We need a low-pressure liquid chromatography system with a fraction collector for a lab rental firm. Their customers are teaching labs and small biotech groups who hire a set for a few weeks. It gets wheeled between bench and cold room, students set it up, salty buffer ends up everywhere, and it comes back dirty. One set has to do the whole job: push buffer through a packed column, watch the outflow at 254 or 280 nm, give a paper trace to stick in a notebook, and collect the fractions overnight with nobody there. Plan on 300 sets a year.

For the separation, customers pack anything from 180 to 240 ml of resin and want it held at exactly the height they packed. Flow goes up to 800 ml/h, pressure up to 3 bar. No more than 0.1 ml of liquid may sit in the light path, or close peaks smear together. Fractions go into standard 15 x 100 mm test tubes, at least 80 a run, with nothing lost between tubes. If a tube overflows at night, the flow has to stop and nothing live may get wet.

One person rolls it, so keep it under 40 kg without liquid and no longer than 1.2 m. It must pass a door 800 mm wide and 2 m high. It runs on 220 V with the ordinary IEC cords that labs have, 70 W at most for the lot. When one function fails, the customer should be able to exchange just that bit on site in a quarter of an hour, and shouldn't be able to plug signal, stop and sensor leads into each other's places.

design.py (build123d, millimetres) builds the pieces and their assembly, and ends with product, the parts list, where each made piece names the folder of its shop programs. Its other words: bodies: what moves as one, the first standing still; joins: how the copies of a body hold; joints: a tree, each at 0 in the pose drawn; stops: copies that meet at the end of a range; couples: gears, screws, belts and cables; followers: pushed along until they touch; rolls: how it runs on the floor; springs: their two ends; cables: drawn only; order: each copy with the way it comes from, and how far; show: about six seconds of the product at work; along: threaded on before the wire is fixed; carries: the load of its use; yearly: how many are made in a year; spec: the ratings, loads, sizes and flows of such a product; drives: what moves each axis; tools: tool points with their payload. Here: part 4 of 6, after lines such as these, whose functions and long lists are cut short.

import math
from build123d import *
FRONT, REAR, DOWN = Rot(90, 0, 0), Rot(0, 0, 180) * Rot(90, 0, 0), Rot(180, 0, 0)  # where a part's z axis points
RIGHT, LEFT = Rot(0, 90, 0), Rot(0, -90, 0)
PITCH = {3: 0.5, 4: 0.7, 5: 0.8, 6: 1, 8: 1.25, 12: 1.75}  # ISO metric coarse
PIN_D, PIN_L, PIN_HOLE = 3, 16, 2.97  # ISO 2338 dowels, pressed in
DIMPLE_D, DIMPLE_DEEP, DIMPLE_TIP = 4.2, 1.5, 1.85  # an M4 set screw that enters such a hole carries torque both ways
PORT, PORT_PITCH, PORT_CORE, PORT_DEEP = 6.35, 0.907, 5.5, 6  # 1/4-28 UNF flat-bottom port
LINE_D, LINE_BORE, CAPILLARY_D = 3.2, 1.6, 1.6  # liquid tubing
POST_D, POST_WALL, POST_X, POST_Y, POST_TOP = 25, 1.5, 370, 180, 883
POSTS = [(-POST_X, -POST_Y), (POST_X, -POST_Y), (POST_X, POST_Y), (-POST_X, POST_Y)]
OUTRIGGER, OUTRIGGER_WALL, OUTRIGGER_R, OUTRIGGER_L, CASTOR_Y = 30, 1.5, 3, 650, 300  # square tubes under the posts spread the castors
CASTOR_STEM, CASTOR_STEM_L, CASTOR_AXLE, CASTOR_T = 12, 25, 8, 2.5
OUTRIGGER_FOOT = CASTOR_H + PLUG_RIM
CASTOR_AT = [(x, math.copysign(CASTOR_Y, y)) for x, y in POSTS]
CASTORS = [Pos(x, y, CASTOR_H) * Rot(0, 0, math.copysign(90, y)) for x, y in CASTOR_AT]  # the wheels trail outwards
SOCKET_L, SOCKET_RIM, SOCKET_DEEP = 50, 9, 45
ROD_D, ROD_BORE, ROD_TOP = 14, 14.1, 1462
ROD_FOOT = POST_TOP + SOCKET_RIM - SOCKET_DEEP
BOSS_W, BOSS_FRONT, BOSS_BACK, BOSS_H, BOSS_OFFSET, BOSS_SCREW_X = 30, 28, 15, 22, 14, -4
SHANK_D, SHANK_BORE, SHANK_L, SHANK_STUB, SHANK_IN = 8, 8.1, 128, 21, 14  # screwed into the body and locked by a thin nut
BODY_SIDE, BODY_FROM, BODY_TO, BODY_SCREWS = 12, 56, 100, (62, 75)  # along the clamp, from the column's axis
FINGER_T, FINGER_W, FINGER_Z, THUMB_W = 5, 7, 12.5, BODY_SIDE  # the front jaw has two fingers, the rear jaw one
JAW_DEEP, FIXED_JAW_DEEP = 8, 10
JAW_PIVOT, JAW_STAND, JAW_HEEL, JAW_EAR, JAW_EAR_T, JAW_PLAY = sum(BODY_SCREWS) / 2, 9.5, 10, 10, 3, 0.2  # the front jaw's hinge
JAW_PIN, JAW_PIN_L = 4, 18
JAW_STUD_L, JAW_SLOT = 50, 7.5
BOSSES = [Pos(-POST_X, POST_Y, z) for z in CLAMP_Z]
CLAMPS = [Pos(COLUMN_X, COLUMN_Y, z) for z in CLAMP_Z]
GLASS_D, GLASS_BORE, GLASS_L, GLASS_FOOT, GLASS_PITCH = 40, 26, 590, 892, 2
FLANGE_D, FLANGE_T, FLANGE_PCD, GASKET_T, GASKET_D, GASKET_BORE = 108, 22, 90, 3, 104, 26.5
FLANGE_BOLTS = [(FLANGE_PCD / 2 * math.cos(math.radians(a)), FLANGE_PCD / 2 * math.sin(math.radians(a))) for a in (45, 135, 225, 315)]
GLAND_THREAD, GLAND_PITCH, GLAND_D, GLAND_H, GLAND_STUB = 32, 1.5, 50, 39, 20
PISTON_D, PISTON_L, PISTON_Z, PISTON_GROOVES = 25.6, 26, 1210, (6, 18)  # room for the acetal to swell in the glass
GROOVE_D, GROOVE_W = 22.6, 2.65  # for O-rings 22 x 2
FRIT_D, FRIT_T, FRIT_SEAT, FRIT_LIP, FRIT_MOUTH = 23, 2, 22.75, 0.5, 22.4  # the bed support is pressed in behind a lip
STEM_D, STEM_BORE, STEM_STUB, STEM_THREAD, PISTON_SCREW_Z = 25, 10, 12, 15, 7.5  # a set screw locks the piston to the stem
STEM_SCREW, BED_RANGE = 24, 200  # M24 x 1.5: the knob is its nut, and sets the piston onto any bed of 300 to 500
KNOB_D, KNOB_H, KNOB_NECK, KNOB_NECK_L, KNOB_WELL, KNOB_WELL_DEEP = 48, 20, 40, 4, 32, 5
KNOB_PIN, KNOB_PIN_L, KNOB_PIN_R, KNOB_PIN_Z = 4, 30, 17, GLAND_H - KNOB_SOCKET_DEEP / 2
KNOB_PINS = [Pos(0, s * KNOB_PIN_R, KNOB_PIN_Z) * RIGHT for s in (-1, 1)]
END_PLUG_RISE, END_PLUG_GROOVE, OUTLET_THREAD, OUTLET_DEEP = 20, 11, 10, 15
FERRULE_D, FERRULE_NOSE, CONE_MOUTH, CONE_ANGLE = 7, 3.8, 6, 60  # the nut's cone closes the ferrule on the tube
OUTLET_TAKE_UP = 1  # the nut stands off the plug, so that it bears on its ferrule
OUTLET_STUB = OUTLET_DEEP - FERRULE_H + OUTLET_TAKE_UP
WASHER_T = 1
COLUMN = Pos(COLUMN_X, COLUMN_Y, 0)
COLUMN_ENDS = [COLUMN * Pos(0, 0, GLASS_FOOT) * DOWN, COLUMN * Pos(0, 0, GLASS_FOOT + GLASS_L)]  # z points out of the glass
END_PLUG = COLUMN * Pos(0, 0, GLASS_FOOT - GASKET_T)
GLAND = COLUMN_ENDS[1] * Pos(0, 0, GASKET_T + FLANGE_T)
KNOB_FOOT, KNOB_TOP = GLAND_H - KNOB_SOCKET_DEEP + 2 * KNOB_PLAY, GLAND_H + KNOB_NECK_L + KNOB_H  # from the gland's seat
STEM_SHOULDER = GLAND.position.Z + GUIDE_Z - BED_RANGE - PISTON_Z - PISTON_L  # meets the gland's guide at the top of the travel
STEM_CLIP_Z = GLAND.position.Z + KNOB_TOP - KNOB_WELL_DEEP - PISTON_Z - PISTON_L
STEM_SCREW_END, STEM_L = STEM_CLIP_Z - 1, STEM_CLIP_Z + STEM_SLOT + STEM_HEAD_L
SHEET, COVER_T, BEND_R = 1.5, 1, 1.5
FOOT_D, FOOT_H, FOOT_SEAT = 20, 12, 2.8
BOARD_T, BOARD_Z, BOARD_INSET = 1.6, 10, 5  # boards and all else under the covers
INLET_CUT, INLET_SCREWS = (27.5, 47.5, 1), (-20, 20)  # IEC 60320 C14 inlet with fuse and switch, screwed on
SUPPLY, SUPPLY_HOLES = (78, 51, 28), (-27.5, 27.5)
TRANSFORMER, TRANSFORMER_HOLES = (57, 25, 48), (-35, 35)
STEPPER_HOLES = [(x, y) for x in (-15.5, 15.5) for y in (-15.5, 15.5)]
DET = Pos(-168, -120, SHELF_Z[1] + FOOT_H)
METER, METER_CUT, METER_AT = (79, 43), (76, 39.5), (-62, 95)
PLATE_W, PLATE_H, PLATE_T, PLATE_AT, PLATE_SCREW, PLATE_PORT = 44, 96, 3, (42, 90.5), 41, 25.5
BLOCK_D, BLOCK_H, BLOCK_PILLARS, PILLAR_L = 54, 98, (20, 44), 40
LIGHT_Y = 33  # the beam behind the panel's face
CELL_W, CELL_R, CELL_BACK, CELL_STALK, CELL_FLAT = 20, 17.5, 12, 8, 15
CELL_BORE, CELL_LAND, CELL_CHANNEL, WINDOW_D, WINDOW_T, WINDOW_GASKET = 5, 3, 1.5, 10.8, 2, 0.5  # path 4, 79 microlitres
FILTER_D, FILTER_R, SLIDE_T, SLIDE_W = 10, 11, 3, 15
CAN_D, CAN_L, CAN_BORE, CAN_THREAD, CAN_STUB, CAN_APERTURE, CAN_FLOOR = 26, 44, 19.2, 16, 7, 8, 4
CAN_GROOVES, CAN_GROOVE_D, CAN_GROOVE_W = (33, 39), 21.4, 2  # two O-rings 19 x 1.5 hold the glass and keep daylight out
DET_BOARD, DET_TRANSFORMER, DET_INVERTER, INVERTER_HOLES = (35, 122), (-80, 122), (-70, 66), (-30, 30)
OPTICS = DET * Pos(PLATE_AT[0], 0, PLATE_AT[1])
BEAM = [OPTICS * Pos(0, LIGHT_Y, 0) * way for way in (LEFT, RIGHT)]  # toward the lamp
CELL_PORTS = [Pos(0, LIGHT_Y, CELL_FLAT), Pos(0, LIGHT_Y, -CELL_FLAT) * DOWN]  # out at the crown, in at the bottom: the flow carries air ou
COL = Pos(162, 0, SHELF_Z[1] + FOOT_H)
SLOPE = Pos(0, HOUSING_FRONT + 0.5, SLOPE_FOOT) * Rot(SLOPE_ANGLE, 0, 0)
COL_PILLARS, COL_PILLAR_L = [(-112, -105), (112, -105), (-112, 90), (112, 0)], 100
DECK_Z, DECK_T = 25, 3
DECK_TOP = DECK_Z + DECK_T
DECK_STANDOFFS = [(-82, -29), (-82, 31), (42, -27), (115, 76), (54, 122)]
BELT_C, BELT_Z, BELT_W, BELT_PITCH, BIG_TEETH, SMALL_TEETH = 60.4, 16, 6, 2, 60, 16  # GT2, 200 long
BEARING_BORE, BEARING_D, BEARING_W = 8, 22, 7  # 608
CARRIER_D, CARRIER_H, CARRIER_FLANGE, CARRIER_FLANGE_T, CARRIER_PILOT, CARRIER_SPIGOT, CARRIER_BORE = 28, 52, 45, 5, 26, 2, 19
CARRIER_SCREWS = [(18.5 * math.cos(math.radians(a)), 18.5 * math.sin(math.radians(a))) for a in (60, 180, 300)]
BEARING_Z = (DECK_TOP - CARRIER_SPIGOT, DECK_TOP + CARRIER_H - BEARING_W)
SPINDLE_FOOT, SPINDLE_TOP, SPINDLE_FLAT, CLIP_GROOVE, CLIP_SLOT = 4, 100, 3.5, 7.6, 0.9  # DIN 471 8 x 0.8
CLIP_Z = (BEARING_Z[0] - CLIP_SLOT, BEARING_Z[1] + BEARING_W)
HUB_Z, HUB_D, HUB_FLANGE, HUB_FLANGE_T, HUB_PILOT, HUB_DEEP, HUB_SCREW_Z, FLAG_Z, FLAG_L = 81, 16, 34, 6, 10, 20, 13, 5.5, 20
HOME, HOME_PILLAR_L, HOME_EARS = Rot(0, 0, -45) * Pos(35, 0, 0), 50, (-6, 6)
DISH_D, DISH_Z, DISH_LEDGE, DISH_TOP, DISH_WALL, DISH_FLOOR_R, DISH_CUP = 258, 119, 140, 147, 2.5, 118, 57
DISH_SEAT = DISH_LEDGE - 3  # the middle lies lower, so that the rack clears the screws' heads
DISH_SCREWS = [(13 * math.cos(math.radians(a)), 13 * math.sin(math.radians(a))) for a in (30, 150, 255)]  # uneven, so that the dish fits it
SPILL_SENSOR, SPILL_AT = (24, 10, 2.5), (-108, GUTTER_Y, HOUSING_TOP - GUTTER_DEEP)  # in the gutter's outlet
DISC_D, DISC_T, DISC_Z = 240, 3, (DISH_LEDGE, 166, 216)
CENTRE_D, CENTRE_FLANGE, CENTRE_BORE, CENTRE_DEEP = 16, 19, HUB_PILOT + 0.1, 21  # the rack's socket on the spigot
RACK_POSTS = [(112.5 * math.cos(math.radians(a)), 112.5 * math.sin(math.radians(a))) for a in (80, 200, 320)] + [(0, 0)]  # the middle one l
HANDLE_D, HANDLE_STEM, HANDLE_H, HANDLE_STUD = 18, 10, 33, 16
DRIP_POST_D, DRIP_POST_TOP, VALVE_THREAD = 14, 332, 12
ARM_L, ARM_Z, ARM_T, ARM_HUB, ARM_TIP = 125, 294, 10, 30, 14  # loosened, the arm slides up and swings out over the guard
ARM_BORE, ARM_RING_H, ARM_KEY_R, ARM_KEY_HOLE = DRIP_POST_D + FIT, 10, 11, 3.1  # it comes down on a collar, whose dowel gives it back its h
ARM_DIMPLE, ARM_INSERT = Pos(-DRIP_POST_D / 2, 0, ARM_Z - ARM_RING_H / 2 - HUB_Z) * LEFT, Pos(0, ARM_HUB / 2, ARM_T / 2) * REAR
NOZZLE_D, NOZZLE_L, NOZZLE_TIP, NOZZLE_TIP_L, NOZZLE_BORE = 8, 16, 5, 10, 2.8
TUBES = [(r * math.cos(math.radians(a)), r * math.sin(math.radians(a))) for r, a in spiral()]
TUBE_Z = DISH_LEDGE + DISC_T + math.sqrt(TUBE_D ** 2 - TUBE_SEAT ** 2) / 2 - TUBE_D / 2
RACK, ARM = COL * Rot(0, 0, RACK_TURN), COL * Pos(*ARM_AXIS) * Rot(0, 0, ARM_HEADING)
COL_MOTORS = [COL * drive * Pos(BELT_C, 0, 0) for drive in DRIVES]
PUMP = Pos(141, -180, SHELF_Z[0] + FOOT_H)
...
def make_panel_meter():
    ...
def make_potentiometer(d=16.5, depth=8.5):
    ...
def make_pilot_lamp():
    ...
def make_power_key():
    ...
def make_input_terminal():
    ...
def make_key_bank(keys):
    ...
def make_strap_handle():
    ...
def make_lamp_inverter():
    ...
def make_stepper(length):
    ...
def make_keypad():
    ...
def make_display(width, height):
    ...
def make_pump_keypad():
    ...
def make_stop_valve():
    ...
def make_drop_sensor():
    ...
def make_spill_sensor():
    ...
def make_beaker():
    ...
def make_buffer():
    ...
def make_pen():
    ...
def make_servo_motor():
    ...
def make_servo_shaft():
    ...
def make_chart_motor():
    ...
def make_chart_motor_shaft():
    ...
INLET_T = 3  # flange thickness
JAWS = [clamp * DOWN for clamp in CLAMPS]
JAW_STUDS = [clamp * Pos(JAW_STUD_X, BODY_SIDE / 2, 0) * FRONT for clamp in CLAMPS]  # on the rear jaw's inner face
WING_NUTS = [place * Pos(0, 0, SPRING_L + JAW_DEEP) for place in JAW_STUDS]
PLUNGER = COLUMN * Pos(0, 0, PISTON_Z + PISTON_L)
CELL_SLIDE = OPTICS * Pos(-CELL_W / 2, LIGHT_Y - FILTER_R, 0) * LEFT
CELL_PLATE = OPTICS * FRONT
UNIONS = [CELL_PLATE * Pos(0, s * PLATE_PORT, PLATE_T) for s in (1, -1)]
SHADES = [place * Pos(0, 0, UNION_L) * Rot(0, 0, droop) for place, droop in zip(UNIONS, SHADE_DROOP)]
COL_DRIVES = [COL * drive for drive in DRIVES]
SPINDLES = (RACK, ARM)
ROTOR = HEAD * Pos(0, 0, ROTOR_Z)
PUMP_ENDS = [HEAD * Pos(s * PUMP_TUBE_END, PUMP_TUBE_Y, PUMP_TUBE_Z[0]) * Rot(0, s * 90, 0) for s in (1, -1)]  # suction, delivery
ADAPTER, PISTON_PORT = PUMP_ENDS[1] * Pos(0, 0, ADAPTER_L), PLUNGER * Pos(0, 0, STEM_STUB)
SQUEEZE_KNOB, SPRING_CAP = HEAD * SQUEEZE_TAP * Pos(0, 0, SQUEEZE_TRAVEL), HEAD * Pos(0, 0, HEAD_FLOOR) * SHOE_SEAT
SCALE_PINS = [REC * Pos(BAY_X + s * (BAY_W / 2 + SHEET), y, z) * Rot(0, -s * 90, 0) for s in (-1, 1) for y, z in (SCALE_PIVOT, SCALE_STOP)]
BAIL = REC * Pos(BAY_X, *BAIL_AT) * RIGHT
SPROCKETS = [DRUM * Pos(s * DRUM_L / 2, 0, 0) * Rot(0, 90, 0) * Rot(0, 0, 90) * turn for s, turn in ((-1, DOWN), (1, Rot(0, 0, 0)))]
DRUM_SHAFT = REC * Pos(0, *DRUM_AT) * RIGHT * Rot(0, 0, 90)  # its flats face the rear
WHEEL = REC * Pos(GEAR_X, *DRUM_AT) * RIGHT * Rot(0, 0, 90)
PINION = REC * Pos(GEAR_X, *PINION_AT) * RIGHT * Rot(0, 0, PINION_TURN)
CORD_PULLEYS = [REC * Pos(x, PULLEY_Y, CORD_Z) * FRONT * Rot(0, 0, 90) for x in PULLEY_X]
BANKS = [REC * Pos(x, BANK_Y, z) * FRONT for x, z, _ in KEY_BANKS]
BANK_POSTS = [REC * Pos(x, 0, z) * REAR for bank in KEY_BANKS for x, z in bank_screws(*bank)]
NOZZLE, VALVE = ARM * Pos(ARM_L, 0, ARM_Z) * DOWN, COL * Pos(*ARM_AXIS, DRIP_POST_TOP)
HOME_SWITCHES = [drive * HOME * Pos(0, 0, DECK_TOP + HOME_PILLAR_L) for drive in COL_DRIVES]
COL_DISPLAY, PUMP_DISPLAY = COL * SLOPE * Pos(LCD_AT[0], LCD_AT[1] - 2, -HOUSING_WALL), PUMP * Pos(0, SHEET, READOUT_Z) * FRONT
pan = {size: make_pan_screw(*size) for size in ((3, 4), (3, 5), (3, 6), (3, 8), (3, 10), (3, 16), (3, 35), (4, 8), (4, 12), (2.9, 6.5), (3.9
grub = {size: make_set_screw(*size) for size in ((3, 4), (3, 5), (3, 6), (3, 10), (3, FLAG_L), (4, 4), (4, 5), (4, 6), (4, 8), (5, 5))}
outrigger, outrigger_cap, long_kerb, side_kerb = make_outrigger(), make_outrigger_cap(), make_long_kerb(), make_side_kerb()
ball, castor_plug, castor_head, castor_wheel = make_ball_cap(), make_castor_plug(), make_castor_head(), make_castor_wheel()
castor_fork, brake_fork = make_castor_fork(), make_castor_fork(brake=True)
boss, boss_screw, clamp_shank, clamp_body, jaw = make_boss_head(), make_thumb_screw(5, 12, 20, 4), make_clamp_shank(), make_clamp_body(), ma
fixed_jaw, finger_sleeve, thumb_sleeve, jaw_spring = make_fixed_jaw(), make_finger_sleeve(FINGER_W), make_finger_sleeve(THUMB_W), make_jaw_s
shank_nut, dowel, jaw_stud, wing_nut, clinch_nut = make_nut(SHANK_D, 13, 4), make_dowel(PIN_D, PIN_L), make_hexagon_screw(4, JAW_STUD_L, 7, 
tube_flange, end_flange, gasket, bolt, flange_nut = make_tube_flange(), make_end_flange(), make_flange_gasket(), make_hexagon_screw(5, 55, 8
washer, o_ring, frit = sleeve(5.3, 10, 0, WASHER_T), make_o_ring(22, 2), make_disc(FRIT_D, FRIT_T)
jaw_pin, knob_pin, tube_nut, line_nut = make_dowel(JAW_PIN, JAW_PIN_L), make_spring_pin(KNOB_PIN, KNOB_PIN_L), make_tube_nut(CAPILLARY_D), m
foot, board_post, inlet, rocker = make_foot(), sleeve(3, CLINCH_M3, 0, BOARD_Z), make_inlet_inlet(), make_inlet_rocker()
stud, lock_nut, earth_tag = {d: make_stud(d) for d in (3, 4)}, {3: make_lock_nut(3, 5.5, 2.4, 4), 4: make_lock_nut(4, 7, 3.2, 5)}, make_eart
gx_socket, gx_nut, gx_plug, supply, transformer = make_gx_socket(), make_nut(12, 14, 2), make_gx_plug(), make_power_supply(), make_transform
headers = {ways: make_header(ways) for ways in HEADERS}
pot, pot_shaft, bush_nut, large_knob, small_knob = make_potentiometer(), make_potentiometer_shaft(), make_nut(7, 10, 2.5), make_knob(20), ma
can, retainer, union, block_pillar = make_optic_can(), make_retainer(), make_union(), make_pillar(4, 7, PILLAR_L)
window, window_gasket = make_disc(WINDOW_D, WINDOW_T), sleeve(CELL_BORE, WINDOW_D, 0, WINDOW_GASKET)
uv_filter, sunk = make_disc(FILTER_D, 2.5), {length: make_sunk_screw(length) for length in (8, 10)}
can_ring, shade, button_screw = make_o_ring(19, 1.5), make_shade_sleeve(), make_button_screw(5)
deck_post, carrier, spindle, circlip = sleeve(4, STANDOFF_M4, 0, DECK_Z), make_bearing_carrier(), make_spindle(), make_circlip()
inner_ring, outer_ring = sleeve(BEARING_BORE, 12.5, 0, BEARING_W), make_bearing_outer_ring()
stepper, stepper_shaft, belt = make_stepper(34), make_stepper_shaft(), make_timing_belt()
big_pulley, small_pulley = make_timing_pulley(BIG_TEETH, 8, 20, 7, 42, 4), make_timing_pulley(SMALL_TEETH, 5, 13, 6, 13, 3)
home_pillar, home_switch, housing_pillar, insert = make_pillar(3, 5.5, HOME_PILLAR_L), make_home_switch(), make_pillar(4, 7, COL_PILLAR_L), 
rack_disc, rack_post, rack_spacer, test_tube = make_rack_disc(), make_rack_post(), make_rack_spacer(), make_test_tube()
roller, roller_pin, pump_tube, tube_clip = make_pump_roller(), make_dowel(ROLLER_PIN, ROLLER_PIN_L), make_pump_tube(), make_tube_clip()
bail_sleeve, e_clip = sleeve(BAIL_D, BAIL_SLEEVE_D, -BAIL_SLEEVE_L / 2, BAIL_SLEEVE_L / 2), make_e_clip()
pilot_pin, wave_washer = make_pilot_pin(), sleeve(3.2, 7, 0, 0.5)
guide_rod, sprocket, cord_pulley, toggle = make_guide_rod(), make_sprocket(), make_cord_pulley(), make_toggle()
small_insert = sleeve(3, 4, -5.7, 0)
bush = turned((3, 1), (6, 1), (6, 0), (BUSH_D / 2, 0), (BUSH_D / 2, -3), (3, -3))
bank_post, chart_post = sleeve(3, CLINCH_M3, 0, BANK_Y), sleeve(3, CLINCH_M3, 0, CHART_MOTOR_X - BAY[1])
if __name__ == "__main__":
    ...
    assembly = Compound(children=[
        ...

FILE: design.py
        *[Pos(x, 0, OUTRIGGER_FOOT + OUTRIGGER / 2) * outrigger for x in (-POST_X, POST_X)],  # Outrigger
        *[Pos(x, s * OUTRIGGER_L / 2, OUTRIGGER_FOOT + OUTRIGGER / 2) * out * outrigger_cap for s, out in ((-1, FRONT), (1, REAR)) for x in (-POST_X, POST_X)],  # Outrigger cap
        *[Pos(x, y, OUTRIGGER_FOOT) * DOWN * castor_plug for x, y in CASTOR_AT],  # Castor plug
        *[place * castor_head for place in CASTORS[::2]],  # Brake castor head
        *[place * brake_fork for place in CASTORS[::2]],  # Brake castor fork
        *[place * castor_wheel for place in CASTORS[::2]],  # Brake castor wheel
        *[place * castor_head for place in CASTORS[1::2]],  # Castor head
        *[place * castor_fork for place in CASTORS[1::2]],  # Castor fork
        *[place * castor_wheel for place in CASTORS[1::2]],  # Castor wheel
        Pos(*POSTS[3], POST_TOP) * make_rod_socket(),  # Rod socket-1
        Pos(-POST_X, POST_Y + ROD_D / 2 + 5, POST_TOP + SOCKET_RIM / 2) * REAR * grub[5, 5],  # Rod screw-1
        Pos(*POSTS[3], ROD_FOOT) * make_rod(),  # Rod-1
        *[place * boss for place in BOSSES],  # Boss head
        *[place * at * boss_screw for place in BOSSES for at in (Pos(0, ROD_D / 2 + 12, 0) * REAR, Pos(BOSS_SCREW_X, -BOSS_OFFSET - SHANK_D / 2 - 12, 0) * FRONT)],  # Boss screw
        *[place * Pos(BODY_TO + SHANK_STUB - SHANK_IN, 0, 0) * RIGHT * clamp_shank for place in CLAMPS],  # Clamp shank
        *[place * Pos(BODY_TO, 0, 0) * RIGHT * shank_nut for place in CLAMPS],  # Shank nut
        *[place * clamp_body for place in CLAMPS],  # Clamp body
        *[place * fixed_jaw for place in CLAMPS],  # Fixed jaw
        *[place * thumb_sleeve for place in CLAMPS],  # Thumb sleeve
        *[place * jaw for place in JAWS],  # Clamp jaw
        *[place * Pos(0, 0, s * FINGER_Z) * finger_sleeve for place in JAWS for s in (-1, 1)],  # Finger sleeve
        *[place * Pos(x, BODY_SIDE / 2 + FIXED_JAW_DEEP, 0) * REAR * pan[3, 16] for place in CLAMPS for x in BODY_SCREWS],  # Jaw fixing screw
        *[place * Pos(JAW_PIVOT, 0, -JAW_PIN_L / 2) * jaw_pin for place in CLAMPS],  # Jaw pin
        *[place * Pos(0, 0, -FIXED_JAW_DEEP) * DOWN * jaw_stud for place in JAW_STUDS],  # Jaw stud
        *[place * jaw_spring for place in JAW_STUDS],  # Jaw spring
        *[place * wing_nut for place in WING_NUTS],  # Wing nut

        COLUMN * sleeve(GLASS_BORE, GLASS_D, GLASS_FOOT, GLASS_FOOT + GLASS_L, 0.5),  # Column tube-1
        *[end * Pos(0, 0, -FLANGE_T) * tube_flange for end in COLUMN_ENDS],  # Tube flange
        *[end * gasket for end in COLUMN_ENDS],  # Flange gasket
        *[end * Pos(0, 0, GASKET_T) * end_flange for end in COLUMN_ENDS],  # End flange
        *[end * Pos(x, y, z) * washer for end in COLUMN_ENDS for z in (-FLANGE_T - WASHER_T, GASKET_T + FLANGE_T) for x, y in FLANGE_BOLTS],  # Flange washer
        *[end * Pos(x, y, -FLANGE_T - WASHER_T) * DOWN * bolt for end in COLUMN_ENDS for x, y in FLANGE_BOLTS],  # Flange bolt
        *[end * Pos(x, y, GASKET_T + FLANGE_T + WASHER_T) * flange_nut for end in COLUMN_ENDS for x, y in FLANGE_BOLTS],  # Flange nut
        END_PLUG * make_end_plug(),  # End plug-1
        END_PLUG * Pos(0, 0, OUTLET_DEEP - FLANGE_T) * DOWN * make_ferrule(),  # Ferrule-1
        END_PLUG * Pos(0, 0, -FLANGE_T - OUTLET_TAKE_UP) * DOWN * make_outlet_nut(),  # Outlet nut-1
        COLUMN * Pos(0, 0, PISTON_Z) * make_piston(),  # Piston-1
        *[place * Pos(0, 0, GROOVE_W / 2) * o_ring for place in (END_PLUG * Pos(0, 0, END_PLUG_GROOVE), *[COLUMN * Pos(0, 0, PISTON_Z + z) for z in PISTON_GROOVES])],  # Column seal
        *[place * frit for place in (END_PLUG * Pos(0, 0, END_PLUG_RISE - FRIT_LIP - FRIT_T), COLUMN * Pos(0, 0, PISTON_Z + FRIT_LIP))],  # Frit
        PLUNGER * make_plunger_stem(),  # Plunger stem-1
        PLUNGER * Pos(0, 6 + 6, PISTON_SCREW_Z) * REAR * grub[4, 6],  # Piston screw-1
        GLAND * make_plunger_knob(),  # Plunger knob-1
        GLAND * make_gland(),  # Gland-1
        *[GLAND * place * Rot(0, 0, turn) * knob_pin for place, turn in zip(KNOB_PINS, (-90, 90))],  # Knob pin
        PLUNGER * Pos(0, 0, STEM_CLIP_Z) * Rot(0, 0, 90) * make_stem_clip(),  # Stem clip-1

        *[place * foot for place in FEET],  # Foot
        *[place * Pos(0, 0, -FOOT_SEAT) * DOWN * pan[3.9, 9.5] for place in FEET],  # Foot screw
        *[place * Pos(0, 0, -BOARD_Z) * board_post for place in BOARD_POSTS],  # Board standoff
        *[place * Pos(0, 0, BOARD_T) * pan[3, 6] for place in BOARD_POSTS],  # Board screw
        *[place * headers[2] for _, place in HEADERS[2]],  # Two way header
        *[place * headers[3] for _, place in HEADERS[3]],  # Three way header
        *[place * headers[4] for _, place in HEADERS[4]],  # Four way header
        *[place * headers[5] for _, place in HEADERS[5]],  # Five way header
        *[place * headers[6] for _, place in HEADERS[6]],  # Six way header
        *[place * headers[7] for _, place in HEADERS[7]],  # Seven way header
        *[place * headers[8] for _, place in HEADERS[8]],  # Eight way header
        *[place * headers[9] for _, place in HEADERS[9]],  # Nine way header
        *[place * inlet for place in INLETS[1:3]],  # Mains inlet
        *[place * rocker for place in INLETS[1:3]],  # Mains rocker
        *[place * inlet for place in INLETS[::3]],  # Low current inlet
        *[place * rocker for place in INLETS[::3]],  # Low current rocker
        *[place * Pos(x, 0, -SHEET) * DOWN * clinch_nut for place in INLETS for x in INLET_SCREWS],  # Inlet nut
        *[place * Pos(x, 0, INLET_T) * sunk[8] for place in INLETS for x in INLET_SCREWS],  # Inlet screw
        *[place * stud[4] for place in EARTHS],  # Earth stud
        *[place * Pos(0, 0, SHEET) * earth_tag for place in EARTHS],  # Earth tag
        *[place * Pos(0, 0, SHEET + 0.8) * lock_nut[4] for place in EARTHS],  # Earth nut
        *[place * gx_socket for place, kind in zip(SOCKETS, SOCKET_KINDS) if kind == "Signal"],  # Signal socket
        *[place * gx_socket for place, kind in zip(SOCKETS, SOCKET_KINDS) if kind == "Stop"],  # Stop socket
        *[place * gx_socket for place, kind in zip(SOCKETS, SOCKET_KINDS) if kind == "Sensor"],  # Sensor socket
        SOCKETS[SOCKET_KINDS.index("Spill")] * gx_socket,  # Spill socket-1
        *[place * Pos(0, 0, SHEET) * gx_nut for place in SOCKETS],  # Socket nut
        *[place * gx_plug for place, kind in zip(SOCKETS, SOCKET_KINDS) if kind == "Signal"],  # Signal plug
        *[place * gx_plug for place, kind in zip(SOCKETS, SOCKET_KINDS) if kind == "Stop"],  # Stop plug
        *[place * gx_plug for place, kind in zip(SOCKETS, SOCKET_KINDS) if kind == "Sensor"],  # Sensor plug
        SOCKETS[SOCKET_KINDS.index("Spill")] * gx_plug,  # Spill plug-1
        *[place * supply for place in SUPPLIES],  # Power supply
        *[place * Pos(x, 0, -SHEET) * DOWN * pan[3, 4] for place in SUPPLIES for x in SUPPLY_HOLES],  # Supply screw
        *[place * transformer for place in TRANSFORMERS],  # Transformer
        *[place * Pos(x, 0, -SHEET) * stud[4] for place in TRANSFORMERS for x in TRANSFORMER_HOLES],  # Transformer stud
        *[place * Pos(x, 0, 1) * lock_nut[4] for place in TRANSFORMERS for x in TRANSFORMER_HOLES],  # Transformer nut
        *[place * pan[2.9, 6.5] for place in COVER_SCREWS],  # Cover screw
        POTS[0] * pot,  # Range switch-1
        POTS[0] * pot_shaft,  # Range switch shaft-1
        *[place * pot for place in POTS[1:]],  # Potentiometer
        *[place * pot_shaft for place in POTS[1:]],  # Potentiometer shaft
        *[place * Pos(0, 0, t) * bush_nut for place, t in zip(POTS, POT_PANELS)],  # Control nut
        *[POTS[k] * large_knob for k in (0, 1, 3)],  # Large knob
        POTS[2] * small_knob,  # Zero knob-1
        *[place * small_knob for place in POTS[4:]],  # Small knob
        *[place * Pos(0, 0, -t) * DOWN * bush_nut for place, t in ((PILOT_LAMP, SHEET), *[(at, SHEET + CONTROLS_T) for at in REC_FITTINGS])],  # Fitting nut

        DET * make_detector_chassis(),  # Detector chassis-1
        DET * make_detector_cover(),  # Detector cover-1
        BOARDS[0] * make_detector_board(),  # Detector board-1
        DET * Pos(METER_AT[0], 0, METER_AT[1]) * FRONT * make_panel_meter(),  # Panel meter-1
        PILOT_LAMP * make_pilot_lamp(),  # Pilot lamp-1
        DET * Pos(*DET_INVERTER, SHEET) * make_lamp_inverter(),  # Lamp inverter-1
        *[DET * Pos(x, y, 0) * stud[3] for x, y in along(DET_INVERTER, INVERTER_HOLES)],  # Inverter stud
        *[DET * Pos(x, y, SHEET + 2) * lock_nut[3] for x, y in along(DET_INVERTER, INVERTER_HOLES)],  # Inverter nut
        OPTICS * make_optical_block(),  # Optical block-1
        *[DET * Pos(PLATE_AT[0], y, SHEET) * block_pillar for y in BLOCK_PILLARS],  # Block pillar
        *[DET * Pos(PLATE_AT[0], y, 0) * DOWN * pan[4, 8] for y in BLOCK_PILLARS],  # Block screw
        *[way * Pos(0, 0, PLATE_W / 2) * can for way in BEAM],  # Optic can
        *[way * Pos(0, 0, PLATE_W / 2 + z + CAN_GROOVE_W / 2) * can_ring for way in BEAM for z in CAN_GROOVES],  # Can ring
        BEAM[0] * Pos(0, 0, PLATE_W / 2) * make_lamp(),  # Mercury lamp-1
        BEAM[1] * Pos(0, 0, PLATE_W / 2) * make_photomultiplier(),  # Photomultiplier-1
        OPTICS * make_flow_cell(),  # Flow cell-1
        *[way * Pos(0, 0, CELL_LAND / 2) * window_gasket for way in BEAM],  # Window gasket
        *[way * Pos(0, 0, CELL_LAND / 2 + WINDOW_GASKET) * window for way in BEAM],  # Cell window
        *[way * Pos(0, 0, CELL_W / 2) * retainer for way in BEAM],  # Window retainer
        *[OPTICS * port * tube_nut for port in CELL_PORTS],  # Tube nut
        *[place * line_nut for place in (ADAPTER, PISTON_PORT)],  # Line nut
        CELL_SLIDE * make_filter_slide(),  # Filter slide-1
        CELL_SLIDE * Pos(0, FILTER_R, 0.25) * uv_filter,  # Protein filter-1
        CELL_SLIDE * Pos(0, -FILTER_R, 0.25) * uv_filter,  # Nucleic acid filter-1
        CELL_PLATE * make_cell_plate(),  # Cell plate-1
        *[place * sunk[10] for place in (CELL_SLIDE * Pos(0, 0, SLIDE_T), CELL_PLATE * Pos(0, 0, PLATE_T))],  # Cell screw
        *[place * union for place in UNIONS],  # Cell union
        *[place * shade for place in SHADES],  # Shade sleeve
        *[CELL_PLATE * Pos(0, s * PLATE_SCREW, PLATE_T) * pan[4, 12] for s in (1, -1)],  # Plate screw

        COL * make_collector_tray(),  # Collector tray-1
        COL * make_collector_housing(),  # Collector housing-1
        BOARDS[1] * make_collector_board(),  # Collector board-1
        COL * SLOPE * make_keypad(),  # Collector keypad-1
        COL_DISPLAY * make_display(78, 42),  # Collector display-1
        *[COL * Pos(x, y, SHEET + COL_PILLAR_L) * DOWN * insert for x, y in COL_PILLARS],  # Housing insert
        *[COL * Pos(x, y, SHEET) * housing_pillar for x, y in COL_PILLARS],  # Housing pillar
        *[COL * Pos(x, y, 0) * DOWN * pan[4, 8] for x, y in COL_PILLARS],  # Housing screw
        *[COL * Pos(x, y, 0) * deck_post for x, y in DECK_STANDOFFS],  # Deck standoff
        *[COL * Pos(x, y, DECK_TOP) * pan[4, 8] for x, y in DECK_STANDOFFS],  # Deck screw
        COL * Pos(0, 0, DECK_Z) * make_drive_deck(),  # Drive deck-1
        *[drive * Pos(0, 0, DECK_TOP) * carrier for drive in COL_DRIVES],  # Bearing carrier
        *[drive * Pos(x, y, DECK_TOP + CARRIER_FLANGE_T) * pan[3, 8] for drive in COL_DRIVES for x, y in CARRIER_SCREWS],  # Carrier screw
        *[drive * Pos(0, 0, z) * outer_ring for drive in COL_DRIVES for z in BEARING_Z],  # Bearing outer ring
        *[axis * Pos(0, 0, z) * inner_ring for axis in SPINDLES for z in BEARING_Z],  # Bearing inner ring
        *[axis * spindle for axis in SPINDLES],  # Spindle
        *[axis * Pos(0, 0, z + 0.05) * circlip for axis in SPINDLES for z in CLIP_Z],  # Circlip
        *[axis * Pos(0, 0, BELT_Z) * big_pulley for axis in SPINDLES],  # Spindle pulley
        *[axis * Pos(SPINDLE_FLAT + 6, 0, BELT_Z - 8) * RIGHT * grub[4, 6] for axis in SPINDLES],  # Spindle pulley screw
        *[place * Pos(0, 0, DECK_TOP) * DOWN * stepper for place in COL_MOTORS],  # Collector stepper
        *[place * Pos(0, 0, DECK_TOP) * DOWN * stepper_shaft for place in COL_MOTORS],  # Collector stepper shaft
        *[place * Pos(x, y, DECK_Z) * DOWN * pan[3, 6] for place in COL_MOTORS for x, y in STEPPER_HOLES],  # Stepper screw
        *[place * Pos(0, 0, BELT_Z) * small_pulley for place in COL_MOTORS],  # Motor pulley
        *[place * Pos(2 + 4, 0, BELT_Z - 7.5) * RIGHT * grub[3, 4] for place in COL_MOTORS],  # Motor pulley screw
        *[drive * Pos(0, 0, BELT_Z) * belt for drive in COL_DRIVES],  # Timing belt
        *[place * Pos(0, y, 0) * DOWN * home_pillar for place in HOME_SWITCHES for y in HOME_EARS],  # Switch pillar
        *[place * home_switch for place in HOME_SWITCHES],  # Home switch
        *[place * Pos(0, y, 2) * pan[3, 8] for place in HOME_SWITCHES for y in HOME_EARS],  # Switch screw
        *[axis * Pos(0, -BEARING_BORE / 2 - FLAG_L, HUB_Z + FLAG_Z) * FRONT * grub[3, FLAG_L] for axis in SPINDLES],  # Home flag
        *[axis * Pos(SPINDLE_FLAT + 4, 0, HUB_Z + HUB_SCREW_Z) * RIGHT * grub[4, 4] for axis in SPINDLES],  # Hub screw
        RACK * Pos(0, 0, HUB_Z) * make_dish_hub(),  # Dish hub-1
        RACK * make_dish(),  # Dish-1
        *[RACK * Pos(x, y, DISH_SEAT) * pan[3, 8] for x, y in DISH_SCREWS],  # Dish screw
        RACK * Pos(0, 0, DISC_Z[0]) * make_rack_floor(),  # Rack floor-1
        *[RACK * Pos(0, 0, z) * rack_disc for z in DISC_Z[1:]],  # Rack disc
        *[RACK * Pos(x, y, DISC_Z[0] + DISC_T) * rack_spacer for x, y in RACK_POSTS[:3]],  # Rack spacer
        RACK * Pos(0, 0, DISH_SEAT) * make_rack_socket(),  # Rack socket-1
        RACK * Pos(0, 0, DISH_SEAT + CENTRE_DEEP) * DOWN * pan[3, 16],  # Socket screw-1
        *[RACK * Pos(x, y, DISC_Z[1] + DISC_T) * rack_post for x, y in RACK_POSTS],  # Rack post
        *[RACK * Pos(x, y, DISC_Z[0]) * DOWN * pan[3, 35] for x, y in RACK_POSTS[:3]],  # Rack tie screw
        *[RACK * Pos(x, y, DISC_Z[2] + DISC_T) * pan[3, 10] for x, y in RACK_POSTS[:3]],  # Rack screw
        RACK * Pos(0, 0, DISC_Z[2] + DISC_T) * make_rack_handle(),  # Rack handle-1
        RACK * Pos(0, 0, DISC_Z[2] + (DISC_T + HANDLE_STUD) / 2) * sleeve(0, 3, -HANDLE_STUD, 0),  # Handle stud-1
        *[RACK * Pos(x, y, TUBE_Z) * test_tube for x, y in TUBES],  # Test tube
        RACK * Pos(0, 0, DISH_LEDGE) * make_guard(),  # Guard-1
        ARM * Pos(0, 0, HUB_Z) * make_drip_post(),  # Drip post-1
        ARM * Pos(0, 0, ARM_Z) * make_drip_arm(),  # Drip arm-1
        ARM * Pos(0, 0, ARM_Z - ARM_RING_H) * make_arm_collar(),  # Arm collar-1
        ARM * Pos(0, 0, HUB_Z) * ARM_DIMPLE * Pos(0, 0, 8 - DIMPLE_TIP) * grub[4, 8],  # Collar screw-1
        ARM * Pos(ARM_KEY_R, 0, ARM_Z - ARM_RING_H) * dowel,  # Arm pin-1
        ARM * Pos(0, 0, ARM_Z) * ARM_INSERT * Pos(0, 0, -0.3) * sleeve(4, 5, -6, 0),  # Arm insert-1
        ARM * Pos(0, DRIP_POST_D / 2 + 10, ARM_Z + ARM_T / 2) * REAR * make_thumb_screw(4, 10, 16, 8),  # Arm screw-1
        NOZZLE * make_nozzle(),  # Nozzle-1
        NOZZLE * Pos(0, 0, NOZZLE_L) * make_drop_sensor(),  # Drop sensor-1
        VALVE * make_stop_valve(),  # Stop valve-1
        COL * Pos(*SPILL_AT) * make_spill_sensor(),  # Spill sensor-1

        PUMP * make_pump_chassis(),  # Pump chassis-1
        PUMP * make_pump_cover(),  # Pump cover-1
        BOARDS[2] * make_pump_board(),  # Pump board-1
        PUMP * FRONT * make_pump_keypad(),  # Pump keypad-1
        PUMP_DISPLAY * make_display(READOUT[0] + 7, READOUT[1] + 7),  # Pump readout-1
        HEAD * Pos(0, 0, -SHEET) * make_stepper(48),  # Pump stepper-1
        HEAD * Pos(0, 0, -SHEET) * stepper_shaft,  # Pump stepper shaft-1
        HEAD * make_pump_head(),  # Pump head-1
        *[HEAD * Pos(x, y, 0) * button_screw for x, y in STEPPER_HOLES],  # Pump stepper screw
        *[HEAD * Pos(x, y, -SHEET) * DOWN * pan[3, 8] for x, y in HEAD_SCREWS],  # Head screw
        ROTOR * make_pump_rotor(),  # Pump rotor-1
        ROTOR * Pos(2 + 5, 0, ROTOR_H / 2) * RIGHT * grub[4, 5],  # Rotor screw-1
        *[ROTOR * Pos(x, y, (ROTOR_H - ROLLER_L) / 2) * roller for x, y in ROLLER_AT],  # Pump roller
        *[ROTOR * Pos(x, y, (ROTOR_H - ROLLER_PIN_L) / 2) * roller_pin for x, y in ROLLER_AT],  # Roller pin
        HEAD * Pos(0, 0, HEAD_FLOOR) * make_pump_shoe(),  # Pump shoe-1

        SPRING_CAP * Pos(0, 0, -SHOE_BORE_DEEP) * make_squeeze_spring(),  # Squeeze spring-1
        SPRING_CAP * make_spring_cap(),  # Spring cap-1
        SQUEEZE_KNOB * make_thumb_screw(6, SQUEEZE_L, 24, 8),  # Squeeze screw-1
        *[HEAD * Pos(0, 0, z) * pump_tube for z in PUMP_TUBE_Z],  # Pump tube
        PUMP_ENDS[0] * make_tube_connector(),  # Tube connector-1
        PUMP_ENDS[1] * make_hose_adapter(),  # Hose adapter-1
        PUMP_ENDS[1] * Pos(0, 0, -HOSE_CLIP_W - 0.5) * make_hose_clip(),  # Hose clip-1
        *[HEAD * Plane.YZ.offset(x).location * tube_clip for x in (-HEAD_W / 2 - CLIP_T, HEAD_W / 2)],  # Tube clip
        *[HEAD * Pos(s * (HEAD_W / 2 + CLIP_T), *CLIP_SCREW) * Rot(0, s * 90, 0) * pan[3, 10] for s in (-1, 1)],  # Clip screw
        HEAD * Pos(0, 0, HEAD_H) * make_pump_lid(),  # Pump lid-1
        *[HEAD * Pos(x, y, HEAD_H + LID_T) * pan[3, 10] for x, y in LID_SCREWS],  # Lid screw
        BEAKER * make_beaker(),  # Beaker-1
        BEAKER * make_buffer(),  # Buffer-1

        REC * make_recorder_chassis(),  # Recorder chassis-1
        REC * make_recorder_cover(),  # Recorder cover-1
        BOARDS[3] * make_recorder_board(),  # Recorder board-1
        REC * make_recorder_front(),  # Recorder front-1
        *[REC * Pos(x, y, 0) * DOWN * pan[2.9, 6.5] for x, y in FRONT_SCREWS],  # Front screw
        REC * FRONT * make_door_frame(),  # Door frame-1
        *[REC * Pos(x, SHEET, z) * REAR * pan[3, 5] for x, z in FRAME_SCREWS],  # Frame screw
        REC * FRONT * make_control_plate(),  # Control plate-1
        *[place * toggle for place in REC_FITTINGS[:2]],  # Toggle switch
        REC_FITTINGS[2] * make_power_key(),  # Run key-1
        REC_FITTINGS[3] * make_input_terminal(),  # Input terminal-1
        BANKS[0] * make_key_bank(KEY_BANKS[0][2]),  # Speed keys-1
        BANKS[1] * make_key_bank(KEY_BANKS[1][2]),  # Range keys-1
        *[place * bank_post for place in BANK_POSTS],  # Key standoff
        *[place * Pos(0, 0, BANK_Y + 1) * pan[3, 5] for place in BANK_POSTS],  # Key screw
        REC * Pos(0, STRAP_Y, REC_H) * make_strap_handle(),  # Strap handle-1
        REC * Pos(0, STRAP_Y, REC_H - COVER_T) * make_strap_bar(),  # Strap bar-1
        *[REC * Pos(x, STRAP_Y, REC_H + 6) * pan[4, 12] for x in STRAP_SCREWS],  # Strap screw
        *[REC * Pos(x, y, REC_H) * pan[2.9, 6.5] for x, y in TOP_SCREWS],  # Top screw
        REC * Pos(BAY[0], 0, 0) * make_left_cheek(),  # Left cheek-1
        REC * Pos(BAY[1], 0, 0) * make_right_cheek(),  # Right cheek-1
        *[REC * Pos(x, y, 0) * DOWN * pan[2.9, 6.5] for x in CHEEK_SCREW_X for y in CHEEK_FOOT_SCREWS],  # Cheek screw
        REC * Pos(BAY_X, 0, 0) * make_platen(),  # Platen-1
        REC * Pos(BAY_X, 0, 0) * make_paper_tray(),  # Paper tray-1
        REC * Pos(BAY_X, 0, 0) * make_scale_bar(),  # Scale bar-1
        *[place * pilot_pin for place in SCALE_PINS],  # Scale pin
        *[place * Pos(0, 0, SHEET + 0.1) * wave_washer for place in SCALE_PINS[::2]],  # Scale washer
        BAIL * make_bail_rod(),  # Bail rod-1
        *[BAIL * Pos(0, 0, z + 0.05) * Rot(0, 0, 90) * e_clip for z in (-BAIL_CLIP_X - BAIL_SLOT, BAIL_CLIP_X)],  # Bail clip
        *[REC * Pos(BAY_X, y, z) * RIGHT * guide_rod for y, z in GUIDES],  # Guide rod
        *[REC * Pos(BAY_X + s * (BAY_W / 2 + SHEET), y, z) * Rot(0, s * 90, 0) * pan[3, 8] for s in (-1, 1) for y, z in GUIDES],  # Guide screw
        *[BAIL * Pos(0, 0, s * BAIL_SLEEVE_X) * bail_sleeve for s in (-1, 1)],  # Bail sleeve
        REC * Pos(PEN_X, 0, 0) * make_pen_carriage(),  # Pen carriage-1
        REC * Pos(PEN_X, DRUM_AT[0], 0) * make_pen(),  # Pen-1
        REC * Pos(0, CHEEK_BACK + SHEET, 0) * FRONT * make_pen_bridge(),  # Pen bridge-1
        *[REC * Pos(x, CHEEK_BACK + SHEET, z) * REAR * pan[2.9, 6.5] for x in CHEEK_SCREW_X for z in BRIDGE_SCREWS],  # Bridge screw
        PEN_DRIVES[0] * make_servo_motor(),  # Pen servo-1
        PEN_DRIVES[0] * Rot(0, 0, 90) * make_servo_shaft(),  # Pen servo shaft-1
        *[PEN_DRIVES[0] * Pos(x, y, SHEET) * pan[3, 6] for x, y in SERVO_SCREWS],  # Servo screw
        PEN_DRIVES[1] * make_potentiometer(18, 20),  # Pen potentiometer-1
        PEN_DRIVES[1] * Rot(0, 0, 90) * pot_shaft,  # Pen potentiometer shaft-1
        PEN_DRIVES[1] * Pos(0, 0, SHEET) * bush_nut,  # Pen potentiometer nut-1
        *[place * cord_pulley for place in CORD_PULLEYS],  # Cord pulley
        *[place * Pos(flat + 6, 0, PULLEY_SCREW_Z) * RIGHT * grub[3, 6] for place, flat in zip(CORD_PULLEYS, (2.5, 1.5))],  # Cord pulley screw
        DRUM * RIGHT * make_chart_drum(),  # Chart drum-1
        *[place * sprocket for place in SPROCKETS],  # Sprocket
        *[place * SPROCKET_SEAT * Pos(0, 0, -1.3) * small_insert for place in SPROCKETS],  # Sprocket insert
        *[place * Pos(DRUM_FLAT + 10, 0, SPROCKET_SCREW_Z) * RIGHT * grub[3, 10] for place in SPROCKETS],  # Sprocket screw
        DRUM_SHAFT * make_drum_shaft(),  # Drum shaft-1
        *[DRUM * Pos(s * BAY_W / 2, 0, 0) * Rot(0, -s * 90, 0) * bush for s in (-1, 1)],  # Drum bush
        WHEEL * make_chart_wheel(),  # Chart wheel-1
        PINION * make_chart_pinion(),  # Chart pinion-1
        WHEEL * Pos(DRUM_FLAT + 6, 0, GEAR_SCREW_Z) * RIGHT * grub[3, 6],  # Wheel screw-1
        PINION * Pos(1.5 + 4, 0, GEAR_SCREW_Z) * RIGHT * grub[3, 4],  # Pinion screw-1
        CHART_MOTOR * make_chart_motor(),  # Chart motor-1
        PINION * Pos(0, 0, CHART_MOTOR_X - GEAR_X) * DOWN * make_chart_motor_shaft(),  # Chart motor shaft-1
        *[REC * Pos(BAY[1], y, z) * RIGHT * chart_post for y, z in CHART_EARS],  # Chart motor standoff
        *[REC * Pos(CHART_MOTOR_X + 0.8, y, z) * RIGHT * pan[3, 6] for y, z in CHART_EARS],  # Chart motor screw
    ])


# ================================================================ the product
def thread(male, d, pitch, a, b):
    """A thread from a to b; plain numbers lie on the z axis."""
    a, b = ([0, 0, p] if isinstance(p, (int, float)) else list(p) for p in (a, b))
    return {"male": male, "d": d, "pitch": pitch, "from": a, "to": b}


def made(name, material, finish, *threads):
    return {name: {"folder": name.lower().replace(" ", "_"), "material": material, "finish": finish, **({"threads": list(threads)} if threads else {})}}


def unit(name, what, material, finish, grams, *threads, **more):
    return {name: {"bought": what, "material": material, "finish": finish, "grams": grams, **({"threads": list(threads)} if threads else {}), **more}}


def standard(what, *names, **more):
    return {name: {"bought": what, **more} for name in names}


def of(name, *numbers):
    return [f"{name}-{k}" for k in numbers or (1,)]


def run(name, first, last):
    return of(name, *range(first, last + 1))


def spot(place, x=0, y=0, z=0):
    return [round(v, 3) for v in (place * Pos(x, y, z)).position]


def way(place, x=0, y=0, z=1):
    return [round(v, 4) for v in ((place * Pos(x, y, z)).position - place.position).normalized()]


STAINLESS, STEEL, ALUMINIUM, ACETAL = "stainless steel 304", "steel DC01", "aluminium 6061-T6", "acetal (POM)"
POLISHED, WHITE, BLACK, ANODISED = "polished stainless steel", "#f2f1ea plastic", "black plastic", "black anodised"
CREAM, OLIVE, SLATE, MINT = "#d3d9c6 paint", "#8fa67c paint", "#55686a paint", "#5fe3a8 plastic"
BUSH_THREAD = thread(True, 7, 0.75, 1, 6.5)
FITTING_THREAD = thread(True, 7, 0.75, 0, -7)
STEPPER_THREADS = [thread(False, 3, 0.5, (x, y, 0), (x, y, -4.5)) for x, y in STEPPER_HOLES]
CASTOR, BRAKE_CASTOR = "swivel stem castor 75 x 25, 90 high, M12 x 25, 60 kg", "swivel stem castor 75 x 25, 90 high, M12 x 25, brake, 60 kg"
SMALL_STEPPER, LARGE_STEPPER = "hybrid stepper 42 x 34 (NEMA 17) with lead socket, 1.8 deg, 0.6 A, 0.26 N m", "hybrid stepper 42 x 48 (NEMA 17) with lead socket, 1.8 deg, 1.2 A, 0.55 N m"
INLET, LOW_INLET = [f"IEC appliance inlet with switch and fuse, C14, 10 A, screwed, fuse 5 x 20 T {fuse}" for fuse in ("1 A", "160 mA")]  # before a switching supply, before a transformer
POT = "carbon track panel potentiometer WH148, 10k, solder tags, M7 bush, flatted shaft 6"
RANGE_SWITCH, PEN_POT = "rotary switch 16 mm, 7 positions, D shaft 20, M7", "five-turn wirewound potentiometer 18 mm, 10k, D shaft 20, M7"
SERVO, CHART_STEPPER = "DC servo gearmotor 37GB, 12 V 0.3 A, 200 rpm, 0.18 N m", "geared can-stack stepper 28BYJ-48, 12 V 0.1 A, 1:64"
GX_PINS = {"Signal": 3, "Stop": 2, "Sensor": 5, "Spill": 4}


def pillar(name, d, length):
    return unit(name, f"hexagon standoff M{d} x {length}, male-female, brass", "brass", "nickel", round(length * d * d * 0.021, 1), thread(False, d, PITCH[d], 0, 10), thread(True, d, PITCH[d], length, length + 6))


def thumb(name, d, length, finish, grams, more=""):
    return unit(name, f"knurled thumb screw M{d} x {length}{more}", "stainless steel 303", finish, grams, thread(True, d, PITCH[d], 0, -length))


PIECES = [
    made("Shelf", STAINLESS, POLISHED), made("Stiffener", STAINLESS, "stainless steel"), made("Post", STAINLESS, POLISHED), made("Rear rail", STAINLESS, POLISHED),
    made("Side rail", STAINLESS, POLISHED), made("Ball cap", "stainless steel 303", POLISHED), made("Castor plug", STAINLESS, "stainless steel"),
    made("Outrigger", STAINLESS, POLISHED), made("Long kerb", STAINLESS, POLISHED), made("Side kerb", STAINLESS, POLISHED),
    made("Rod socket", "stainless steel 303", POLISHED), made("Rod", STAINLESS, POLISHED), made("Boss head", ALUMINIUM, "#3fa4d8 anodised"),
    made("Clamp shank", "stainless steel 303", POLISHED, thread(True, SHANK_D, PITCH[SHANK_D], -2.5, -SHANK_STUB)),
    made("Clamp body", ALUMINIUM, "aluminium", thread(False, SHANK_D, PITCH[SHANK_D], (BODY_TO, 0, 0), (BODY_TO - SHANK_IN - 2, 0, 0))),
    made("Fixed jaw", ALUMINIUM, "aluminium"), made("Clamp jaw", ALUMINIUM, "aluminium"), made("Jaw spring", STAINLESS, "stainless steel"),
    made("Tube flange", ACETAL, WHITE), made("End flange", ACETAL, WHITE, thread(False, GLAND_THREAD, GLAND_PITCH, 0, FLANGE_T)), made("Flange gasket", "rubber EPDM", "#4a2f2a rubber"),
    made("End plug", ACETAL, WHITE, thread(True, GLAND_THREAD, GLAND_PITCH, 0, -FLANGE_T), thread(False, OUTLET_THREAD, 1, -FLANGE_T, OUTLET_DEEP - 2 - FLANGE_T)),
    made("Outlet nut", ACETAL, WHITE, thread(True, OUTLET_THREAD, 1, -2, -OUTLET_STUB)),
    made("Piston", ACETAL, WHITE, thread(True, 12, 1.75, PISTON_L + 3.5, PISTON_L + STEM_STUB)),
    made("Plunger stem", ACETAL, WHITE, thread(False, 12, 1.75, 0, STEM_THREAD), thread(True, STEM_SCREW, GLAND_PITCH, STEM_SHOULDER + 2 * GLAND_PITCH, STEM_SCREW_END)),
    made("Plunger knob", ACETAL, WHITE, thread(False, STEM_SCREW, GLAND_PITCH, KNOB_FOOT, KNOB_TOP - KNOB_WELL_DEEP)), made("Gland", ACETAL, WHITE, thread(True, GLAND_THREAD, GLAND_PITCH, -3, -GLAND_STUB)),
    made("Detector chassis", STEEL, CREAM), made("Detector cover", STEEL, "#bcc9c4 paint"), made("Detector board", "FR4", "green"),
    made("Optical block", ALUMINIUM, ANODISED, *[thread(False, CAN_THREAD, 1, (s * PLATE_W / 2, LIGHT_Y, 0), (s * (PLATE_W / 2 - CAN_STUB), LIGHT_Y, 0)) for s in (-1, 1)]),
    made("Optic can", ALUMINIUM, ANODISED, thread(True, CAN_THREAD, 1, -2, -CAN_STUB)), made("Flow cell", ACETAL, BLACK), made("Filter slide", "aluminium 5052-H32", ANODISED),
    made("Cell plate", "aluminium 5052-H32", ANODISED), made("Collector tray", STEEL, "#cfdcd4 paint"), made("Collector housing", "ABS V0", "#eef3ea plastic"),
    made("Collector board", "FR4", "green"), made("Drive deck", STEEL, "zinc steel"), made("Bearing carrier", ALUMINIUM, "aluminium"), made("Spindle", "alloy steel 42CrMo4", "blackened steel"),
    made("Dish hub", ALUMINIUM, "aluminium"), made("Dish", "ABS", BLACK), made("Rack floor", "acrylic", MINT), made("Rack disc", "acrylic", MINT), made("Rack spacer", ACETAL, BLACK),
    made("Rack socket", ACETAL, BLACK), made("Arm collar", ALUMINIUM, "aluminium"),
    made("Rack post", ACETAL, BLACK), made("Rack handle", ACETAL, "dark grey plastic"), made("Guard", "acrylic", "clear"), made("Drip post", "stainless steel 303", POLISHED),
    made("Drip arm", "acrylic", "clear", thread(False, 6, 1, (ARM_L, 0, 0), (ARM_L, 0, ARM_T))), made("Nozzle", ACETAL, WHITE, thread(True, 6, 1, -2, -ARM_T)),
    made("Pump chassis", STEEL, SLATE), made("Pump cover", STEEL, SLATE), made("Pump board", "FR4", "green"), made("Pump head", ACETAL, WHITE), made("Pump shoe", ACETAL, WHITE),
    made("Pump lid", "acrylic", "#e6e6d6 plastic"), made("Tube clip", ACETAL, WHITE), made("Pump rotor", "brass C360", "brass"), made("Pump roller", ACETAL, WHITE),
    made("Recorder chassis", STEEL, OLIVE), made("Recorder cover", STEEL, OLIVE), made("Recorder front", STEEL, "#73916b paint"), made("Recorder board", "FR4", "green"),
    made("Door frame", "aluminium 5052-H32", "#a9bd9c paint"), made("Control plate", "aluminium 5052-H32", "#43564f paint"), made("Left cheek", STEEL, "#22312e paint"),
    made("Right cheek", STEEL, "#22312e paint"), made("Platen", STEEL, "#5ea36e paint"), made("Paper tray", STEEL, OLIVE), made("Scale bar", "aluminium 5052-H32", ANODISED),
    made("Pen bridge", STEEL, "black paint"), made("Guide rod", STAINLESS, POLISHED), made("Pen carriage", "PA12", "#9fb0a8 plastic"), made("Cord pulley", ALUMINIUM, "aluminium"),
    made("Chart drum", ALUMINIUM, ANODISED), made("Sprocket", "PA12", WHITE), made("Drum shaft", "stainless steel 303", "stainless steel"), made("Chart wheel", ACETAL, WHITE),
    made("Chart pinion", "brass C360", "brass"), made("Strap bar", ALUMINIUM, "aluminium"), made("Bail rod", ALUMINIUM, "aluminium"),
    made("Squeeze spring", STAINLESS, "stainless steel"), made("Spring cap", ACETAL, WHITE),

    standard("ISO7045 M3x4", "Supply screw"), standard("ISO7045 M3x5", "Frame screw", "Key screw"),
    standard("ISO7045 M3x16", "Socket screw", "Jaw fixing screw"), standard("ISO7045 M3x6", "Board screw", "Stepper screw", "Servo screw", "Chart motor screw"),
    standard("ISO7045 M3x8", "Carrier screw", "Switch screw", "Dish screw", "Guide screw", "Head screw"), standard("ISO7045 M3x10", "Rack screw", "Clip screw", "Lid screw"),
    standard("ISO7045 M3x35", "Rack tie screw"), standard("ISO7045 M4x8", "Block screw", "Housing screw", "Deck screw"),
    standard("ISO7045 M4x12", "Plate screw", "Strap screw"), standard("ISO7380 M3x5", "Pump stepper screw"), standard("ISO10642 M3x8", "Inlet screw"), standard("ISO10642 M3x10", "Cell screw"),
    standard("TAPPING 2.9x6.5", "Cover screw", "Top screw", "Front screw", "Cheek screw", "Bridge screw"), standard("TAPPING 3.9x9.5", "Foot screw"),
    # Every set screw and stud that turns or shakes goes in with a removable thread lock.
    standard(f"ROD M3x{HANDLE_STUD}", "Handle stud"), standard("ISO4026 M3x4", "Motor pulley screw", "Pinion screw"), standard("ISO4026 M3x6", "Cord pulley screw", "Wheel screw"), standard("ISO4026 M3x10", "Sprocket screw"),
    standard(f"ISO4026 M3x{FLAG_L}", "Home flag"), standard("ISO4026 M4x4", "Hub screw"), standard("ISO4026 M4x5", "Rotor screw"), standard("ISO4026 M4x6", "Spindle pulley screw", "Piston screw"),
    standard("ISO4026 M5x5", "Rod screw"), standard("ISO4026 M4x8", "Collar screw"), standard("ISO4017 M5x55", "Flange bolt", finish="stainless steel"),
    standard("ISO4032 M5", "Flange nut", finish="stainless steel"), standard("ISO7089 M5", "Flange washer", finish="stainless steel"), standard("CLINCH M3", "Inlet nut"),
    standard("ISO4035 M8", "Shank nut"), standard(f"ISO2338 {PIN_D}x{PIN_L}", "Arm pin"), standard(f"ISO2338 {JAW_PIN}x{JAW_PIN_L}", "Jaw pin"),
    standard(f"ISO4017 M4x{JAW_STUD_L}", "Jaw stud", finish="stainless steel"), standard("DIN315 M4", "Wing nut", finish="stainless steel"),
    standard("DIN137 M3", "Scale washer"), standard(f"DIN6799 {BAIL_GROOVE}", "Bail clip"), standard("INSERT M4x6", "Arm insert"),
    standard("ISO10511 M4", "Earth nut", "Transformer nut"), standard("STUD M4x10", "Earth stud", "Transformer stud"), standard("ISO10511 M3", "Inverter nut"), standard("STUD M3x10", "Inverter stud"),
    standard(f"STANDOFF M3x{BOARD_Z}", "Board standoff"), standard(f"STANDOFF M3x{BANK_Y}", "Key standoff"), standard("STANDOFF M3x20", "Chart motor standoff"),
    standard(f"STANDOFF M4x{DECK_Z}", "Deck standoff"), standard("INSERT M4x8", "Housing insert"), standard("INSERT M3x5.7", "Sprocket insert"), standard("BEARING 608", "Bearing outer ring", "Bearing inner ring"),
    standard("ORING 22x2", "Column seal", material="rubber FKM"), standard("ORING 19x1.5", "Can ring", material="rubber FKM"),
    unit("Scale pin", f"self-clinching pilot pin {SCALE_PIN} x {PILOT_PIN_L}, flush head", "stainless steel 303", "stainless steel", 0.4),
    unit("Knob pin", f"slotted spring pin ISO 8752 {KNOB_PIN} x {KNOB_PIN_L}, stainless", "stainless spring steel 301", "stainless steel", 1.8),
    unit("Stem clip", "shaft circlip DIN 471 22 x 1.2, groove 21 x 1.3, stainless", "stainless spring steel 301", "stainless steel", 1.5, flexible=True),
    unit("Roller pin", f"hardened dowel pin {ROLLER_PIN} m6 x {ROLLER_PIN_L}, ISO 8734 C1, greased", "stainless steel 420", "ground steel", 1.7),

    *[unit(f"{name} {part}", what, material, finish, grams, *threads) for name, what, fork in (("Castor", CASTOR, 118), ("Brake castor", BRAKE_CASTOR, 156))
      for part, material, finish, grams, threads in (("head", "zinc steel", "zinc steel", 69, [thread(True, CASTOR_STEM, 1.75, 0, CASTOR_STEM_L)]),
                                                     ("fork", "zinc steel", "zinc steel", fork, []), ("wheel", "rubber", "dark grey rubber", 101, []))],
    thumb("Boss screw", 5, 12, "stainless steel", 11), thumb("Arm screw", 4, 10, BLACK, 4, ", plastic head"),
    thumb("Squeeze screw", 6, SQUEEZE_L, "#2fb3c9 plastic", 10, ", plastic head, nylon locking patch"),
    pillar("Block pillar", 4, PILLAR_L), pillar("Housing pillar", 4, COL_PILLAR_L), pillar("Switch pillar", 3, HOME_PILLAR_L),
    unit("Finger sleeve", "silicone sleeve for laboratory clamps, 7 x 5 inside", "silicone", "#d8284a rubber", 2.3), unit("Thumb sleeve", "silicone sleeve for laboratory clamps, 12 x 5 inside", "silicone", "#d8284a rubber", 3.1),
    unit("Shade sleeve", "black silicone elbow sleeve for 3.2 tube", "silicone", "black rubber", 1.2), unit("Bail sleeve", "silicone sleeve 5.5 x 9.7 x 8", "silicone", "#e9eef0 rubber", 0.5),
    unit("Column tube", "precision-bore borosilicate column tube 40 x 590, bore 26 H8, M40 x 2 at both ends", "glass", "clear", 950,
         *[thread(True, GLASS_D, GLASS_PITCH, z, z + s * FLANGE_T) for z, s in ((GLASS_FOOT, 1), (GLASS_FOOT + GLASS_L, -1))]),
    unit("Frit", f"porous polyethylene frit {FRIT_D} x {FRIT_T}, 25 micron", "HDPE", WHITE, 0.5), unit("Ferrule", f"flat-bottom ferrule for 3.2 tube, {CONE_ANGLE} degree cone", "PTFE", WHITE, 0.3),
    *[unit(name, f"flangeless tube fitting 1/4-28 UNF with ferrule, for {tube} tube", "PP", WHITE, 0.6, thread(True, PORT, PORT_PITCH, 1, 0.5 - PORT_DEEP))
      for name, tube in (("Tube nut", CAPILLARY_D), ("Line nut", LINE_D))],
    unit("Hose adapter", f"hose adapter, barb for {PUMP_TUBE_BORE} bore to a flat-bottom port 1/4-28 UNF", "PP", WHITE, 0.6, thread(False, PORT, PORT_PITCH, ADAPTER_L, ADAPTER_L - PORT_DEEP)),
    unit("Hose clip", "one-ear hose clip 3.3 to 4.1", "stainless steel 304", "stainless steel", 0.2),
    unit("Tube connector", f"straight barbed connector, {PUMP_TUBE_BORE} to {LINE_BORE} bore", "PP", WHITE, 0.1),
    unit("Foot", "rubber foot 20 x 12, screw hole M4, 9 kg", "rubber", "grey rubber", 3.5),
    unit("Outrigger cap", f"end cap for square tube {OUTRIGGER} x {OUTRIGGER} x {OUTRIGGER_WALL}", "PP", BLACK, 5),
    *[unit(name, f"JST XH {ways}-way keyed header with its plug, 3 A", "PA6", WHITE, round(0.2 * ways, 1)) for ways, name in HEADER_PIECES.items()],
    *[piece for name, what in (("Mains", INLET), ("Low current", LOW_INLET)) for piece in (unit(f"{name} inlet", what, "pa6", BLACK, 28), unit(f"{name} rocker", what, "pc", "red plastic", 1.5))],
    unit("Earth tag", "ring terminal M4, crimped", "copper", "tin", 0.8),
    *[unit(f"{kind} socket", f"GX aviation connector, 12 mm panel socket, {pins} pins, 125 V, 3 A", "zinc", "nickel", 6, thread(True, 12, 1, 0, 9.5)) for kind, pins in GX_PINS.items()],
    unit("Socket nut", "panel nut M12 x 1", "brass", "nickel", 1, thread(False, 12, 1, 0, 2)),
    *[unit(f"{kind} plug", f"GX aviation connector, 12 mm cable plug, {pins} pins", "zinc", "nickel", 10, thread(False, 12, 1, 4.5, 9.5)) for kind, pins in GX_PINS.items()],
    unit("Power supply", "enclosed power supply 12 V 25 W, 2.1 A, 78 x 51 x 28", "aluminium", "aluminium", 170, *[thread(False, 3, 0.5, (x, 0, 0), (x, 0, 3)) for x in SUPPLY_HOLES]),
    unit("Transformer", "mains transformer EI57, 220 V to 15 V, 20 VA, with thermal fuse", "laminated steel", "grey paint", 600),
    unit("Range switch", RANGE_SWITCH, "zinc steel", "zinc steel", 8, BUSH_THREAD), unit("Range switch shaft", RANGE_SWITCH, "aluminium", "aluminium", 1.6),
    unit("Potentiometer", POT, "zinc steel", "zinc steel", 6.5, BUSH_THREAD), unit("Potentiometer shaft", POT, "aluminium", "aluminium", 1.6),
    unit("Pen potentiometer", PEN_POT, "PA6", "blue plastic", 16, BUSH_THREAD), unit("Pen potentiometer shaft", PEN_POT, "stainless steel 303", "steel", 4),
    *[unit(name, "panel nut M7 x 0.75", "brass", "nickel", 0.8, thread(False, 7, 0.75, 0, 2.5)) for name in ("Control nut", "Fitting nut", "Pen potentiometer nut")],
    unit("Large knob", "fluted instrument knob 20 x 15, push-on, black", "ABS", BLACK, 3), unit("Zero knob", "fluted instrument knob 13 x 15, push-on, black", "ABS", BLACK, 1.3),
    unit("Small knob", "fluted instrument knob 13 x 15, push-on, grey", "ABS", "#c9d6cf plastic", 1.3),
    unit("Panel meter", "LED panel meter 79 x 43, 3.5 digits, 5 V, differential input, snap-in", "ABS", "#3d1420 plastic", 45),
    unit("Pilot lamp", "LED pilot lamp 7 mm, 5 V", "PC", "red plastic", 2, FITTING_THREAD), unit("Lamp inverter", "potted inverter for a mercury lamp, 12 V 4 W", "PBT-GF30", BLACK, 45),
